**Background**

Small halls need somewhere to put a household's hats, coats and gloves without a piece of furniture on the floor. We want a wall shelf with hooks below it and a beaded trim along its front, in a traditional style. It sells in the middle of the market: cost matters, but it must feel solid. We plan 5,000 a year.

**Goals**

- Four people each hang a hat above a coat. Their places are at least 125 mm apart, with at least 60 mm of free height above each hat's hanging point.
- Hanging points are blunt, at least 10 mm across, to spare the cloth.
- The shelf is at least 130 mm deep, with a rim of at least 15 mm at the front and both ends.
- It arrives assembled. One person hangs it with a drill, a level and a screwdriver, and no wall fixing shows afterwards.

**Constraints**

- Size: at most 750 mm wide, 200 mm deep and 300 mm high. Mass: at most 3 kg.
- Everyday load: 50 N at each person's place and 50 N spread over the shelf, all at once. The shelf sags no more than 2 mm.
- Misuse: a hand pulls down with 200 N on any hanging point, or forward with 200 N at one end of the shelf's front. Nothing breaks or comes off the wall.
- Wall: masonry, with ordinary 4 mm countersunk wood screws (8 mm heads) in 6 mm plugs, packed with the product.
- Environment: heated rooms, 30 to 65% relative humidity.
- Maker: a home-decor factory with general woodworking, turning, metalworking and finishing shops. It buys from foundries, press shops, wire benders, plastics moulders, glass cutters and fittings wholesalers.

---

**What hangs where, and what it pulls on**

Eight things hang in four places. Eight single hooks in a row at 125 mm would need 875 mm, and the limit is 750. So each place gets one double hook: a long upper prong for the hat and a short lower one for the coat.

The hat prong sets the loads. Its tip stands 70 mm out from the board behind it, and that board is 20 mm thick, so the load acts 90 mm from the wall. Four hooks at 50 N, the shelf's 50 N at about 74 mm and the rack's own 24 N tip it forward with about 23 Nm. The 200 N pull on an outer hook decides the hook, its screws and the nearest joint.

**Two brackets, a rail and a sunken shelf**

Two upright brackets carry a shelf near the top and a hook rail lower down. One full back board from the rail's foot to the shelf would also work. It would fill the 82.5 mm gap with another litre of wood, add almost 0.5 kg and carry nothing more, so the gap stays open.

The shelf could lie on top of the brackets, but its ends would then need rim pieces. I set it between them with its top 18 mm below theirs. The brackets form the end rims, and a front strip forms the third.

The hooks stand 143 mm apart, with 96.5 mm from each outer hook's centre to the bracket. With 24 mm brackets this gives 670 mm overall. The hat prong's ball tops out 74 mm below the shelf.

**Softwood, because of the 3 kg**

The rack holds about 4.2 litres of wood. In spruce at 0.45 kg/l that is 1.9 kg. In beech at 0.7 kg/l it is 2.9 kg, and about 0.5 kg of hooks would take it past the limit. Every wooden piece except the dowels is spruce.

**A hook that a hand can pull on**

Bent steel would need welds to join two prongs, a plate and blunt ends. Grey cast iron gives all of these in one piece and lets the stem vary in section. The stem is deepest at the hat prong's root, about 10 x 13 mm. There, 200 N on a 56 mm lever gives 11,200 Nmm over a section modulus of 166 mm³, or about 67 MPa. In the coat prong's bow, 200 N on a 27 mm lever gives 5,400 Nmm over about 80 mm³, much the same. Common grey iron breaks above 150 MPa.

At 20,000 a year the hooks are sand cast on their sides, parted on the plane of symmetry. The balls are 14 and 13 mm across. They are thicker than the stems that feed them and would freeze last, so each is cast against an iron chill.

Two 4 x 22 screws sit side by side, 20 mm apart, clear of the stem. The plate's heel is 26.8 mm below them, so 200 N x 70 / 26.8 pulls each screw with 261 N. Each enters the rail 16.9 mm, of which 12.1 is full thread. At 11 N/mm² on 4 x 12.1 mm it holds about 530 N.

**The rail and its end joints**

Those screws set the rail's thickness: 20 mm leaves 3.1 mm of wood beyond their tips, where an 18 mm board would leave about 1 mm. The rail is 115 mm high.

With 200 N on an outer hook, the near end takes 169 N and 13.5 Nm of twist. Screws or nails into end grain hold poorly, so each end has three 8 x 40 beech dowels, the outer two 64 mm apart. The worst dowel carries about 220 N (13,500 / 64 = 211 N across, 56 N down).

The rail's height runs across its grain, while the brackets' grain stands upright. From 30 to 65% humidity, spruce takes up about 5.5 points of moisture and swells about 1.4% across the grain, or 1.6 mm over the rail. Only the dowels are glued; the rest of the end stays dry and can slide.

**Shelf and front strip**

The shelf is 12 mm thick and 148.5 mm deep. Under 50 N, taken as a plain board on two supports, it sags 5 x 50 x 622³ / (384 x 10,000 x 21,400) = 0.7 mm; an 8 mm board would sag 2.5 mm. It swells in the same direction as the brackets, so its ends are glued all over, with two 6 x 30 dowels each.

The strip is 48 x 10 mm and runs the full width. It is glued and nailed to the shelf's front edge and both brackets.

**Thirty-two beads without a long turning**

Loose half-beads would mean 160,000 small pieces a year to place in line. Instead, two laths are taped back to back, turned as a string of beads and split, which gives two mouldings with flat backs. A single 670 mm string would bend 64 times as far under the tool as a quarter of it. So there are four lengths of 167.5 mm with eight beads each, butted at the necks, where a joint shows least.

**Hanging it unseen**

Open hangers would let a forward pull lift the rack off. Keyhole plates trap the screw heads. I put one in each bracket's rear edge, with the screws 232 mm above the foot. Each then takes about 137 N down and 50 N outward in everyday use. Plates in the rail, 130 mm up, would see about 90 N outward.

The plates are bought, 45 x 14 x 2 mm, and lie 0.5 mm below the wood. The rack drops 10 mm onto the screws.

With two fixed plates, the wall screws would have to stand 646 mm apart within 0.5 mm, and a hand-held drill in masonry easily wanders 1 or 2 mm. A slot wide enough for that would let the 8 mm heads through. So the right plate slides 2 mm to either side. Its two screw holes are milled out sideways to 8 mm, and its screws are driven only so far that a thumb can still push it. Its recess is 18.5 mm wide, which sets the brackets' thickness: 24 mm leaves 2.75 mm of wood on each side, where 20 mm would leave 0.75 mm.

A strip of card in the box, which isn't in the model yet, has a 4 mm hole at one end and millimetre ticks around the 646 mm mark. The left screw goes through the hole before it is driven: a hole that passed its 8 mm head would let the strip shift 2 mm either way. Levelled, the strip marks the right hole. Afterwards it shows how far the right screw has strayed, and the buyer pushes the plate to suit and tears the strip off.

**Making and putting together**

Rail, shelf and strip are planed boards, crosscut; rail and shelf are drilled in jigs. The brackets are routed. Wood is varnished before assembly with its glue faces masked, and the beads are painted ochre. Dowels, screws, brads, pins and plugs are stock sizes.

1. Glue five dowels into the left bracket and push on rail and shelf.
2. Add the other five dowels and the right bracket; clamp square.
3. Glue and nail on the strip, with the brads along the bead line.
4. Glue and pin the mouldings over the brads.
5. Screw on the hooks, then the keyhole plates, the right one free to slide.

**Check against the brief**

- Places: met, 143 mm apart with 74 mm above. The front strip's lower edge, 58 mm further out, is only 56 mm higher than the hat ball.
- Blunt ends: met, 13 mm at the smaller.
- Shelf: met, 148.5 mm deep with an 18 mm rim.
- Size and mass: met, 670 x 170 x 270 mm and 2.5 kg.
- Sag: met, 0.7 mm at first and about 1.2 mm with 60% creep, against 2 mm.
- Arrives assembled, fixings hidden: met. Only two 4 x 40 mm screws, their 6 mm plugs and the card strip are packed loose, and the brackets cover the screws and plugs on the wall.
- Everyday load: to be tested, with the plugs in masonry.
- 200 N down: to be tested. The hook screws are the weak place: they sit only 4.2 diameters deep, and their pull may rise to an estimated 360 N as the plate's heel beds in. The wood beside the rail's dowels comes next, with splitting estimated at 750 N. Should the screws draw out, they must be longer and the rail thicker.
- 200 N forward: to be tested. One wall screw takes about 212 N. The plate, spanning 32 mm between its own screws, then sees about 240 MPa beside its entry hole, around mild steel's yield. Before release the plates must become 2.5 mm thick, in deeper recesses, which brings this to about 154 MPa. Pushed fully to one side, the right plate also twists on its screws, so it is tested there.
- Hanging by one person: to be tested. Marked from the left screw, the right one strays by its own 1 or 2 mm only. The right plate's 2 mm of slide and the slots' 0.5 mm of play take up 2.5 mm.
- Humidity: to be tested. Between the rail's outer dowels the glue holds back about 0.9 mm of swelling, which strains the wood there. If it cracks, the dowels have to stand closer together.
- Cost: not costed; it needs quotes for the bought parts and times from the shops.
- Solid feel: to be judged on a sample.

Three more points stay open. The short grain just below the brackets' notches can chip, so the notches must be made shallower. The 646 mm spacing misses usual studs. Plasterboard needs metal cavity anchors for the full load. The rack is meant for masonry only, and the instructions must tell the buyer so.

design.py (build123d, millimetres) builds the pieces and their assembly, and ends with product, the parts list, where each made piece names the folder of its shop programs. Its other words: joins: how the copies of a body hold; order: each copy with the way it comes from, and how far; stands: false if it is held, hung or bolted down; mounted: what a wall, door or bench holds; carries: the load of its use; yearly: how many are made in a year; spec: the ratings, loads, sizes and flows of such a product.

FILE: design.py
"""Wall shelf with beaded trim and four cast-iron hooks. The wall is the plane y = 0."""
from math import radians, sqrt, tan

from build123d import *


WIDTH, HEIGHT = 670, 270

# Brackets; places on the scroll are (out from the wall, up from the foot)
BRACKET_T, BRACKET_D = 24, 148.5
NOSE, WAIST, NOTCH, KNEE = (BRACKET_D, 204), (108, 165), (77, 125), (80, 113)
COVE_R = 60
NOTCH_R = 2.5  # the cutter rounds the notch
BRACKET_X = (WIDTH - BRACKET_T) / 2
# The edges of brackets and shelf are broken by sanding and drawn sharp

# Boards
SPAN = WIDTH - 2 * BRACKET_T
EASE = 1  # radius on the long edges of rail and front strip
RAIL_H, RAIL_Z, STRIP_H = 115, 100, 48
RAIL_T, STRIP_T = 20, 10
STRIP_Z = HEIGHT - STRIP_H / 2
FRONT = BRACKET_D + STRIP_T
SHELF_T, SHELF_Z = 12, STRIP_Z  # the shelf lies behind the bead line

# Bead moulding: a split turning
BEADS, BEAD_R, NECK_R = 32, 11.5, 2
MOULDINGS = 4  # lengths short enough to turn, butted at the necks
BEAD_PITCH = WIDTH / BEADS
MOULDING_L, MOULDING_BEADS = WIDTH / MOULDINGS, BEADS // MOULDINGS
MOULDING_X = [(i - (MOULDINGS - 1) / 2) * MOULDING_L for i in range(MOULDINGS)]

# Hooks; places are (out from the rail, up from the screws)
HOOKS, HOOK_PITCH, HOOK_Z = 4, 143, 95
HOOK_X = [(i - (HOOKS - 1) / 2) * HOOK_PITCH for i in range(HOOKS)]
PLATE_W, PLATE_TOP, PLATE_TIP, PLATE_TIP_R = 31, 19, -29, 6
PLATE_T, CROWN_R, RIM_R = 6, 100, 1.5  # the plate's section
BACK_DRAFT = 1  # the back stays as cast, and falls away from the parting
HAT_BALL, HAT_BALL_D = (70, 64), 14
COAT_BALL, COAT_BALL_D = (38, -10), 13
SPINE_OUT, SPINE_END = 6.5, -12  # the stem runs along the plate between the two prongs
ROOT_R, RISE, RISE_L = 13, 30, 30  # bend, angle and straight of the hat prong
# The stem's sections: share of its length, width, depth; it is deepest at the hat prong's root
STEM = [(0, 8, 8), (0.2, 8.5, 9), (0.35, 9, 11), (0.5, 10, 13), (0.8, 8.5, 9.5), (1, 8, 8)]
STEM_BLEND, BALL_BLEND = 1.5, 2
HOOK_SCREW_PITCH = 20
HOOK_SCREW_X = (-HOOK_SCREW_PITCH / 2, HOOK_SCREW_PITCH / 2)
HOOK_FACE = PLATE_T - CROWN_R + sqrt(CROWN_R**2 - (HOOK_SCREW_PITCH / 2) ** 2)  # the plate's thickness at the screws
HEAD_SUNK = 0.4

# Countersunk wood screws of the hooks, and their holes
HOOK_SCREW_D, HOOK_SCREW_L, HOOK_CLEAR_D, HOOK_PILOT_D, HOOK_PILOT = 4, 22, 4.5, 2.4, 16
HOOK_SINK_D = 2 * (HOOK_SCREW_D + HEAD_SUNK)

# Fluted beech dowels to DIN 68150
RAIL_DOWEL_D, RAIL_DOWEL_L, RAIL_DOWELS = 8, 40, (-32, 0, 32)  # from the rail's middle
SHELF_DOWEL_D, SHELF_DOWEL_L, SHELF_DOWELS = 6, 30, (38, 110)  # from the wall
RAIL_SOCKET, SHELF_SOCKET, GLUE_ROOM = 16, 12, 1  # the holes' depth in the brackets; room beyond each end of a dowel
FLUTES, DOWEL_CHAMFER = 0.1, 1
RAIL_BORE = RAIL_DOWEL_L - RAIL_SOCKET + 2 * GLUE_ROOM
SHELF_BORE = SHELF_DOWEL_L - SHELF_SOCKET + 2 * GLUE_ROOM
RAIL_DOWEL_AT = [(-RAIL_T / 2, RAIL_Z + z) for z in RAIL_DOWELS]
SHELF_DOWEL_AT = [(-y, SHELF_Z) for y in SHELF_DOWELS]
SOCKETS = [(RAIL_DOWEL_D, RAIL_SOCKET, RAIL_DOWEL_AT), (SHELF_DOWEL_D, SHELF_SOCKET, SHELF_DOWEL_AT)]

# 18 gauge brads, sunk under the moulding
BRAD_D, BRAD_L, BRAD_HEAD, BRAD_SUNK, BRADS, BRAD_PITCH = 1.2, 30, 2, 1, 8, 93
BRAD_X = [(i - (BRADS - 1) / 2) * BRAD_PITCH for i in range(BRADS)]
# 23 gauge headless pins through the second bead from each end of a moulding
PIN_D, PIN_L = 0.6, 20
PIN_X = [x + s * (MOULDING_L / 2 - 1.5 * BEAD_PITCH) for x in MOULDING_X for s in (-1, 1)]

# Stock keyhole hangers for 4 mm countersunk wood screws (head 8) in 6 mm universal wall plugs
HANGER_L, HANGER_W, HANGER_T, HANGER_Z = 45, 14, 2, 226
ENTRY_D, ENTRY_AT, SLOT_W, DROP = 9, -4, 4.5, 10
HANGER_SCREW_AT, HANGER_SCREW_D, HANGER_SCREW_L = (-16, 16), 3.5, 20
HANGER_HOLE_D, HANGER_PILOT_D, HANGER_PILOT = 4, 2.2, 21
RECESS_PLAY, HANGER_SUNK = 0.5, 0.5  # the hanger and its screws' heads stay clear of the wall
HANGER_SLIDE = 2  # the right hanger slides this far to either side, to suit the wall screws
RECESS_DEPTH = HANGER_T + HANGER_SUNK
POCKET_W, POCKET_L, POCKET_DEPTH, POCKET_AT = 10, 20, 7, 1
WALL_SCREW_D, WALL_SCREW_L, WALL_PLUG_D, WALL_PLUG_L = 4, 40, 6, 30
WALL_SCREW_Z = HANGER_Z + ENTRY_AT + DROP + (SLOT_W - WALL_SCREW_D) / 2
WALL_SCREW_OUT = RECESS_DEPTH + WALL_SCREW_D / 2

SIDES = (-1, 1)
PROFILE = Plane((0, 0, 0), x_dir=(0, -1, 0), z_dir=(-1, 0, 0))  # x out from the wall, y up
HANGER_SEAT = Plane((0, 0, HANGER_Z), x_dir=(0, 0, 1), z_dir=(0, 1, 0))  # a bracket's rear edge, x up


def turned(*points):
    """A solid of revolution about z, from (radius, z) points."""
    with BuildPart() as body:
        with BuildSketch(Plane.XZ):
            Polygon(*points, align=None)
        revolve(axis=Axis.Z)
    return body.part


def blind_hole(d, depth):
    """A drilled hole toward -z, with the drill's point."""
    r = d / 2
    return turned((0, 0), (0, -depth - r / tan(radians(59))), (r, -depth), (r, 0))


def bracket_outline():
    """Straight nose, cove and belly down to the notch, then one long round to the foot."""
    with BuildSketch() as outline:
        with BuildLine():
            Polyline((0, 0), (0, HEIGHT), (BRACKET_D, HEIGHT), NOSE)
            cove = RadiusArc(NOSE, WAIST, -COVE_R)
            TangentArc(WAIST, NOTCH, tangent=cove % 1)
            TangentArc(KNEE, NOTCH, tangent=(0, 1))
            TangentArc(KNEE, (0, 0), tangent=(0, -1))
        make_face()
        fillet(outline.vertices().sort_by_distance((*NOTCH, 0))[0], NOTCH_R)
    return outline.sketch


def make_bracket(side):
    """Origin at the foot, on the wall; the outer face looks toward side (-1 or 1) along x."""
    outline, pilot = bracket_outline(), blind_hole(HANGER_PILOT_D, HANGER_PILOT)
    slide = HANGER_SLIDE if side > 0 else 0
    with BuildPart() as bracket:
        with BuildSketch(PROFILE):
            add(outline)
        extrude(amount=BRACKET_T / 2, both=True)
        # Flat-bottomed dowel holes in the inner face
        for d, depth, places in SOCKETS:
            with Locations(*[Plane((-side * BRACKET_T / 2, y, z), z_dir=(-side, 0, 0)) for y, z in places]):
                Hole(d / 2, depth)
        # Recess for the keyhole plate, pocket for the wall screw's head, pilot holes
        with BuildSketch(HANGER_SEAT):
            SlotOverall(HANGER_L + RECESS_PLAY + 2 * slide, HANGER_W + RECESS_PLAY + 2 * slide)
        extrude(amount=-RECESS_DEPTH, mode=Mode.SUBTRACT)
        with BuildSketch(HANGER_SEAT), Locations((POCKET_AT, 0)):
            SlotOverall(POCKET_L + slide, POCKET_W + 2 * slide)
        extrude(amount=-POCKET_DEPTH, mode=Mode.SUBTRACT)
        with Locations(*[HANGER_SEAT.location * Pos(at, 0) for at in HANGER_SCREW_AT]):
            add(pilot, mode=Mode.SUBTRACT)
    return bracket.part


def make_left_bracket():
    return make_bracket(-1)


def make_right_bracket():
    return make_bracket(1)


def make_rail():
    """Origin in the middle of the rear face."""
    bore, hook_pilot = blind_hole(RAIL_DOWEL_D, RAIL_BORE), blind_hole(HOOK_PILOT_D, HOOK_PILOT)
    with BuildPart() as rail:
        with BuildSketch(PROFILE), Locations((RAIL_T / 2, 0)):
            RectangleRounded(RAIL_T, RAIL_H, EASE)
        extrude(amount=SPAN / 2, both=True)
        with Locations(*[Plane((s * SPAN / 2, -RAIL_T / 2, z), z_dir=(s, 0, 0)) for s in SIDES for z in RAIL_DOWELS]):
            add(bore, mode=Mode.SUBTRACT)
        with Locations(*[Plane((x + dx, -RAIL_T, HOOK_Z - RAIL_Z), z_dir=(0, -1, 0)) for x in HOOK_X for dx in HOOK_SCREW_X]):
            add(hook_pilot, mode=Mode.SUBTRACT)
    return rail.part


def make_shelf():
    """Origin in the middle of the rear edge."""
    bore = blind_hole(SHELF_DOWEL_D, SHELF_BORE)
    with BuildPart() as shelf:
        with BuildSketch(PROFILE), Locations((BRACKET_D / 2, 0)):
            Rectangle(BRACKET_D, SHELF_T)
        extrude(amount=SPAN / 2, both=True)
        with Locations(*[Plane((s * SPAN / 2, -y, 0), z_dir=(s, 0, 0)) for s in SIDES for y in SHELF_DOWELS]):
            add(bore, mode=Mode.SUBTRACT)
    return shelf.part


def make_front_strip():
    with BuildPart() as strip:
        with BuildSketch(PROFILE):
            RectangleRounded(STRIP_T, STRIP_H, EASE)
        extrude(amount=WIDTH / 2, both=True)
    return strip.part


def make_bead_moulding():
    """Half a string of beads, from neck to neck; it lies on its flat back, z = 0."""
    with BuildPart() as moulding:
        with BuildSketch() as beads:
            with GridLocations(BEAD_PITCH, 0, MOULDING_BEADS + 2, 1):
                Circle(BEAD_R)
            fillet([v for v in beads.vertices() if abs(v.Y) > 1], NECK_R)
            Rectangle(MOULDING_L, 2 * BEAD_R, align=(Align.CENTER, Align.MIN), mode=Mode.INTERSECT)
        revolve(axis=Axis.X, revolution_arc=180)
    return moulding.part


def make_dowel(d, length):
    """Along z; its end at z = 0 stands in the bracket."""
    # Drawn plain at the mean diameter of its flutes
    with BuildPart() as dowel:
        Cylinder((d - FLUTES) / 2, length, align=(Align.CENTER, Align.CENTER, Align.MIN))
        chamfer(dowel.edges().filter_by(GeomType.CIRCLE), DOWEL_CHAMFER)
    return dowel.part


def plate_outline():
    """The egg shape of a hook's plate."""
    with BuildSketch() as egg:
        with BuildLine():
            brow = CenterArc((0, PLATE_TOP - PLATE_W / 2), PLATE_W / 2, 0, 180)
            for end in (0, 1):
                TangentArc(brow @ end, (0, PLATE_TIP), tangent=(0, -1))
        make_face()
        fillet(egg.vertices().sort_by(Axis.Y)[0], PLATE_TIP_R)
    return egg.sketch


def hook_casting():
    """Origin on the plate's back, between the screws; the mould parts on x = 0."""
    egg = plate_outline()
    with BuildPart() as casting:
        # Plate, crowned in front and sloped behind for draft
        with BuildSketch(Plane.XZ):
            add(egg)
        extrude(amount=2 * PLATE_T)
        with Locations((0, CROWN_R - PLATE_T, 0)):
            Cylinder(CROWN_R, 2 * CROWN_R, mode=Mode.INTERSECT)
        fillet(casting.faces().sort_by(Axis.Y)[0].edges(), RIM_R)
        for s in SIDES:
            split(bisect_by=Plane.XZ.rotated((0, 0, s * BACK_DRAFT)))
        # One oval stem from the coat prong's ball, along the plate, to the hat prong's ball
        with BuildLine(PROFILE) as line:
            tip = Line(COAT_BALL, (COAT_BALL[0], SPINE_END))
            bow = TangentArc(tip @ 1, (SPINE_OUT, SPINE_END), tangent=tip % 1)
            spine = Line(bow @ 1, (SPINE_OUT, 0))
            root = JernArc(spine @ 1, spine % 1, ROOT_R, RISE - 90)
            arm = PolarLine(root @ 1, RISE_L, RISE)
            TangentArc(arm @ 1, HAT_BALL, tangent=arm % 1)
        path = line.wire()
        for share, width, depth in STEM:
            with BuildSketch(Plane(path @ share, x_dir=(1, 0, 0), z_dir=path % share)):
                Ellipse(width / 2, depth / 2)
        sweep(path=path, multisection=True)
        fillet(casting.edges(Select.NEW), STEM_BLEND)
        for (out, up), d in ((HAT_BALL, HAT_BALL_D), (COAT_BALL, COAT_BALL_D)):
            with Locations((0, -out, up)):
                Sphere(d / 2)
            fillet(casting.edges(Select.NEW), BALL_BLEND)
    return casting.part


def make_hook():
    casting = hook_casting()
    with BuildPart() as hook:
        add(casting)
        with Locations(*[Plane((x, -HOOK_FACE, 0), z_dir=(0, -1, 0)) for x in HOOK_SCREW_X]):
            CounterSinkHole(HOOK_CLEAR_D / 2, HOOK_SINK_D / 2, counter_sink_angle=90)
    return hook.part


def keyhole_blank():
    """A keyhole plate without its screw holes. The slot runs toward +x; the face at z = 0 looks toward the wall."""
    with BuildPart() as plate:
        with BuildSketch():
            SlotOverall(HANGER_L, HANGER_W)
            with Locations((ENTRY_AT, 0)):
                Circle(ENTRY_D / 2, mode=Mode.SUBTRACT)
            with Locations((ENTRY_AT + DROP / 2, 0)):
                SlotCenterToCenter(DROP, SLOT_W, mode=Mode.SUBTRACT)
        extrude(amount=-HANGER_T)
    return plate.part


def make_keyhole_plate():
    blank = keyhole_blank()
    with BuildPart() as plate:
        add(blank)
        with Locations(*[(at, 0) for at in HANGER_SCREW_AT]):
            CounterSinkHole(HANGER_HOLE_D / 2, HANGER_SCREW_D, counter_sink_angle=90)
    return plate.part


def make_sliding_plate():
    """A keyhole plate with its countersunk screw holes milled out sideways."""
    blank = keyhole_blank()
    with BuildPart() as plate:
        add(blank)
        with BuildSketch(), Locations(*[(at, 0) for at in HANGER_SCREW_AT]):
            SlotCenterToCenter(2 * HANGER_SLIDE, HANGER_HOLE_D, rotation=90)
        extrude(amount=-HANGER_T, mode=Mode.SUBTRACT)
        rims = [e for e in plate.edges().group_by(Axis.Z)[-1] if abs(abs(e.center().X) - HANGER_SCREW_AT[1]) < 3]
        chamfer(rims, HANGER_SCREW_D - HANGER_HOLE_D / 2)
    return plate.part


def make_wood_screw(d, length):
    """Countersunk, with a cross recess; the head's top is at z = 0."""
    body = turned((0, 0), (0, -length), (0.04 * d, -length), (d / 2, 1.2 * d - length), (d / 2, -d / 2), (d, 0))
    with BuildPart() as screw:
        add(body)
        with BuildSketch():
            Rectangle(d, d / 4)
            Rectangle(d / 4, d)
        extrude(amount=-d / 3, mode=Mode.SUBTRACT)
    return screw.part


def make_brad():
    # The flat T head is drawn round
    r = BRAD_D / 2
    return turned((0, 0), (0, -BRAD_L), (r, BRAD_D - BRAD_L), (r, -BRAD_D), (BRAD_HEAD / 2, -BRAD_D), (BRAD_HEAD / 2, 0))


def make_pin():
    return turned((0, 0), (0, -PIN_L), (PIN_D / 2, PIN_D - PIN_L), (PIN_D / 2, 0))


def make_wall_plug():
    # A plain sleeve at the screw's diameter, without its slit and barbs
    with BuildPart() as plug:
        with BuildSketch():
            Circle(WALL_PLUG_D / 2)
            Circle(WALL_SCREW_D / 2, mode=Mode.SUBTRACT)
        extrude(amount=-WALL_PLUG_L)
    return plug.part


if __name__ == "__main__":
    hook, moulding, plate, wall_plug = make_hook(), make_bead_moulding(), make_keyhole_plate(), make_wall_plug()
    rail_dowel, shelf_dowel = make_dowel(RAIL_DOWEL_D, RAIL_DOWEL_L), make_dowel(SHELF_DOWEL_D, SHELF_DOWEL_L)
    hook_screw, plate_screw = make_wood_screw(HOOK_SCREW_D, HOOK_SCREW_L), make_wood_screw(HANGER_SCREW_D, HANGER_SCREW_L)
    wall_screw, brad, pin = make_wood_screw(WALL_SCREW_D, WALL_SCREW_L), make_brad(), make_pin()
    forward = Rot(90, 0, 0)
    seats = [Pos(s * BRACKET_X, -HANGER_SUNK, 0) * HANGER_SEAT.location for s in SIDES]
    assembly = Compound(children=[
        Pos(-BRACKET_X, 0, 0) * make_left_bracket(),  # Left bracket-1
        Pos(BRACKET_X, 0, 0) * make_right_bracket(),  # Right bracket-1
        Pos(0, 0, RAIL_Z) * make_rail(),  # Rail-1
        Pos(0, 0, SHELF_Z) * make_shelf(),  # Shelf-1
        Pos(0, STRIP_T / 2 - FRONT, STRIP_Z) * make_front_strip(),  # Front strip-1
        *[Pos(x, -FRONT, STRIP_Z) * forward * moulding for x in MOULDING_X],  # Bead moulding
        *[Pos(x, -RAIL_T, HOOK_Z) * hook for x in HOOK_X],  # Hook
        *[Pos(x + dx, HEAD_SUNK - HOOK_FACE - RAIL_T, HOOK_Z) * forward * hook_screw for x in HOOK_X for dx in HOOK_SCREW_X],  # Hook screw
        *[Pos(s * (SPAN / 2 + RAIL_SOCKET - GLUE_ROOM), y, z) * Rot(0, -s * 90, 0) * rail_dowel for s in SIDES for y, z in RAIL_DOWEL_AT],  # Rail dowel
        *[Pos(s * (SPAN / 2 + SHELF_SOCKET - GLUE_ROOM), y, z) * Rot(0, -s * 90, 0) * shelf_dowel for s in SIDES for y, z in SHELF_DOWEL_AT],  # Shelf dowel
        *[Pos(x, BRAD_SUNK - FRONT, STRIP_Z) * forward * brad for x in BRAD_X],  # Brad
        *[Pos(x, -FRONT - BEAD_R, STRIP_Z) * forward * pin for x in PIN_X],  # Pin
        seats[0] * plate,  # Keyhole plate-1
        seats[1] * make_sliding_plate(),  # Sliding plate-1
        *[seat * Pos(at, 0) * plate_screw for seat in seats for at in HANGER_SCREW_AT],  # Plate screw
        *[Pos(s * BRACKET_X, -WALL_SCREW_OUT, WALL_SCREW_Z) * forward * wall_screw for s in SIDES],  # Wall screw
        *[Pos(s * BRACKET_X, 0, WALL_SCREW_Z) * forward * wall_plug for s in SIDES],  # Wall plug
    ])


def copies(name, last, first=1):
    return [f"{name}-{i}" for i in range(first, last + 1)]


BRACKETS = ["Left bracket-1", "Right bracket-1"]
PER_END = {"Rail": len(RAIL_DOWELS), "Shelf": len(SHELF_DOWELS)}
# For the left and the right end: each dowel, and the board that it carries
DOWELS = [{name: f"{board}-1" for board, n in PER_END.items() for name in copies(f"{board} dowel", end * n + n, end * n + 1)} for end in (0, 1)]
STAINED = {"material": "spruce", "finish": "walnut"}  # matt varnish, tinted walnut brown
RIGHT, AHEAD, BEHIND, DOWN = [1, 0, 0], [0, -1, 0], [0, 1, 0], [0, 0, -1]
HAT_TIPS = [[x, -RAIL_T - HAT_BALL[0], HOOK_Z + HAT_BALL[1]] for x in HOOK_X]

product = {
    "name": "Wall shelf with beaded trim and four hooks",
    "yearly": 5000,
    "pieces": {
        "Left bracket": {"folder": "left_bracket", **STAINED},
        "Right bracket": {"folder": "right_bracket", **STAINED},
        "Rail": {"folder": "rail", **STAINED},
        "Shelf": {"folder": "shelf", **STAINED},
        "Front strip": {"folder": "front_strip", **STAINED},
        "Bead moulding": {"folder": "bead_moulding", "material": "spruce", "finish": "#8c7240 paint"},
        "Hook": {"folder": "hook", "material": "cast iron", "finish": "black paint"},
        "Keyhole plate": {"bought": f"keyhole hanger {HANGER_L} x {HANGER_W} x {HANGER_T}", "material": "steel", "finish": "zinc steel", "grams": 7},
        "Sliding plate": {"folder": "sliding_plate", "material": "steel", "finish": "zinc steel"},  # milled from the same hanger
        "Rail dowel": {"bought": f"fluted wood dowel {RAIL_DOWEL_D} x {RAIL_DOWEL_L}", "material": "beech", "finish": "beech", "grams": 1.4},
        "Shelf dowel": {"bought": f"fluted wood dowel {SHELF_DOWEL_D} x {SHELF_DOWEL_L}", "material": "beech", "finish": "beech", "grams": 0.6},
        "Hook screw": {"bought": f"WOOD {HOOK_SCREW_D}x{HOOK_SCREW_L}", "finish": "blackened steel"},
        "Plate screw": {"bought": f"WOOD {HANGER_SCREW_D}x{HANGER_SCREW_L}"},
        "Wall screw": {"bought": f"WOOD {WALL_SCREW_D}x{WALL_SCREW_L}"},
        "Wall plug": {"bought": f"universal nylon wall plug {WALL_PLUG_D} x {WALL_PLUG_L}", "material": "PA6", "finish": "grey plastic", "grams": 1},
        "Brad": {"bought": f"brad nail {BRAD_D} x {BRAD_L}", "material": "steel", "finish": "zinc steel", "grams": 0.3},
        "Pin": {"bought": f"headless pin nail {PIN_D} x {PIN_L}", "material": "steel", "finish": "zinc steel", "grams": 0.05},
    },
    "joins": [
        # Dowels carry rail and shelf; the rail's ends are dry, so that it can swell outside its dowels
        *[[dowel, piece, "glue"] for end, bracket in zip(DOWELS, BRACKETS) for dowel, board in end.items() for piece in (board, bracket)],
        *[[board, bracket, "glue"] for board in ("Shelf-1", "Front strip-1") for bracket in BRACKETS],
        ["Front strip-1", "Shelf-1", "glue"],
        *[[name, "Front strip-1", "glue"] for name in copies("Bead moulding", MOULDINGS)],
        # The rack hangs on the screws' shanks and is kept back by their heads; its feet bear on the undrawn wall
        ["Keyhole plate-1", "Wall screw-1", "rests"],
        ["Sliding plate-1", "Wall screw-2", "rests"],
    ],

    "order": [
        {"group": "rack", "steps": [
            {"put": BRACKETS[:1]},
            {"put": list(DOWELS[0]), "from": RIGHT, "travel": 30},
            {"put": ["Rail-1", "Shelf-1"], "from": RIGHT, "travel": 40},
            {"put": list(DOWELS[1]), "from": RIGHT, "travel": 40},
            {"put": BRACKETS[1:], "from": RIGHT, "travel": 30},
            {"put": ["Front strip-1"], "from": AHEAD, "travel": 30},
            {"put": copies("Brad", BRADS), "from": AHEAD, "travel": 40},
            *[{"put": [name], "from": AHEAD, "travel": 30} for name in copies("Bead moulding", MOULDINGS)],
            {"put": copies("Pin", len(PIN_X)), "from": AHEAD, "travel": 30},
            {"put": copies("Hook", HOOKS), "from": AHEAD, "travel": 170},
            {"put": copies("Hook screw", 2 * HOOKS), "from": AHEAD, "travel": 170},
            {"put": ["Keyhole plate-1", "Sliding plate-1"], "from": BEHIND, "travel": 20},
            {"put": copies("Plate screw", 4), "from": BEHIND, "travel": 35},
        ]},
        # The buyer sets plugs and screws in the wall and lowers the rack onto them
        {"put": copies("Wall plug", 2)},
        {"put": copies("Wall screw", 2), "from": AHEAD, "travel": 60},
        {"put": ["@rack"], "path": [[0, 0, DROP], [0, -30, 0]]},
    ],
    "stands": False,
    "mounted": copies("Wall plug", 2) + copies("Wall screw", 2),
    "carries": [*[{"on": [name], "newtons": 50} for name in copies("Hook", HOOKS)], {"on": ["Shelf-1"], "newtons": 50}],
    "spec": {
        "size": [WIDTH, FRONT + BEAD_R + WALL_SCREW_L - WALL_SCREW_OUT, HEIGHT],  # as drawn, with the screws in the wall; the rack alone is 170 deep
        "grams": 2460,
        "loads": [
            # Proof load on a hat prong's tip; a hand's full pull down on the outer one, and outward at a corner of the shelf
            {"on": "Hook-2", "newtons": 100, "way": DOWN, "at": HAT_TIPS[1]},
            {"on": "Hook-1", "newtons": 200, "way": DOWN, "at": HAT_TIPS[0]},
            {"on": "Right bracket-1", "newtons": 200, "way": AHEAD, "at": [BRACKET_X, -BRACKET_D, STRIP_Z]},
        ],
    },
}
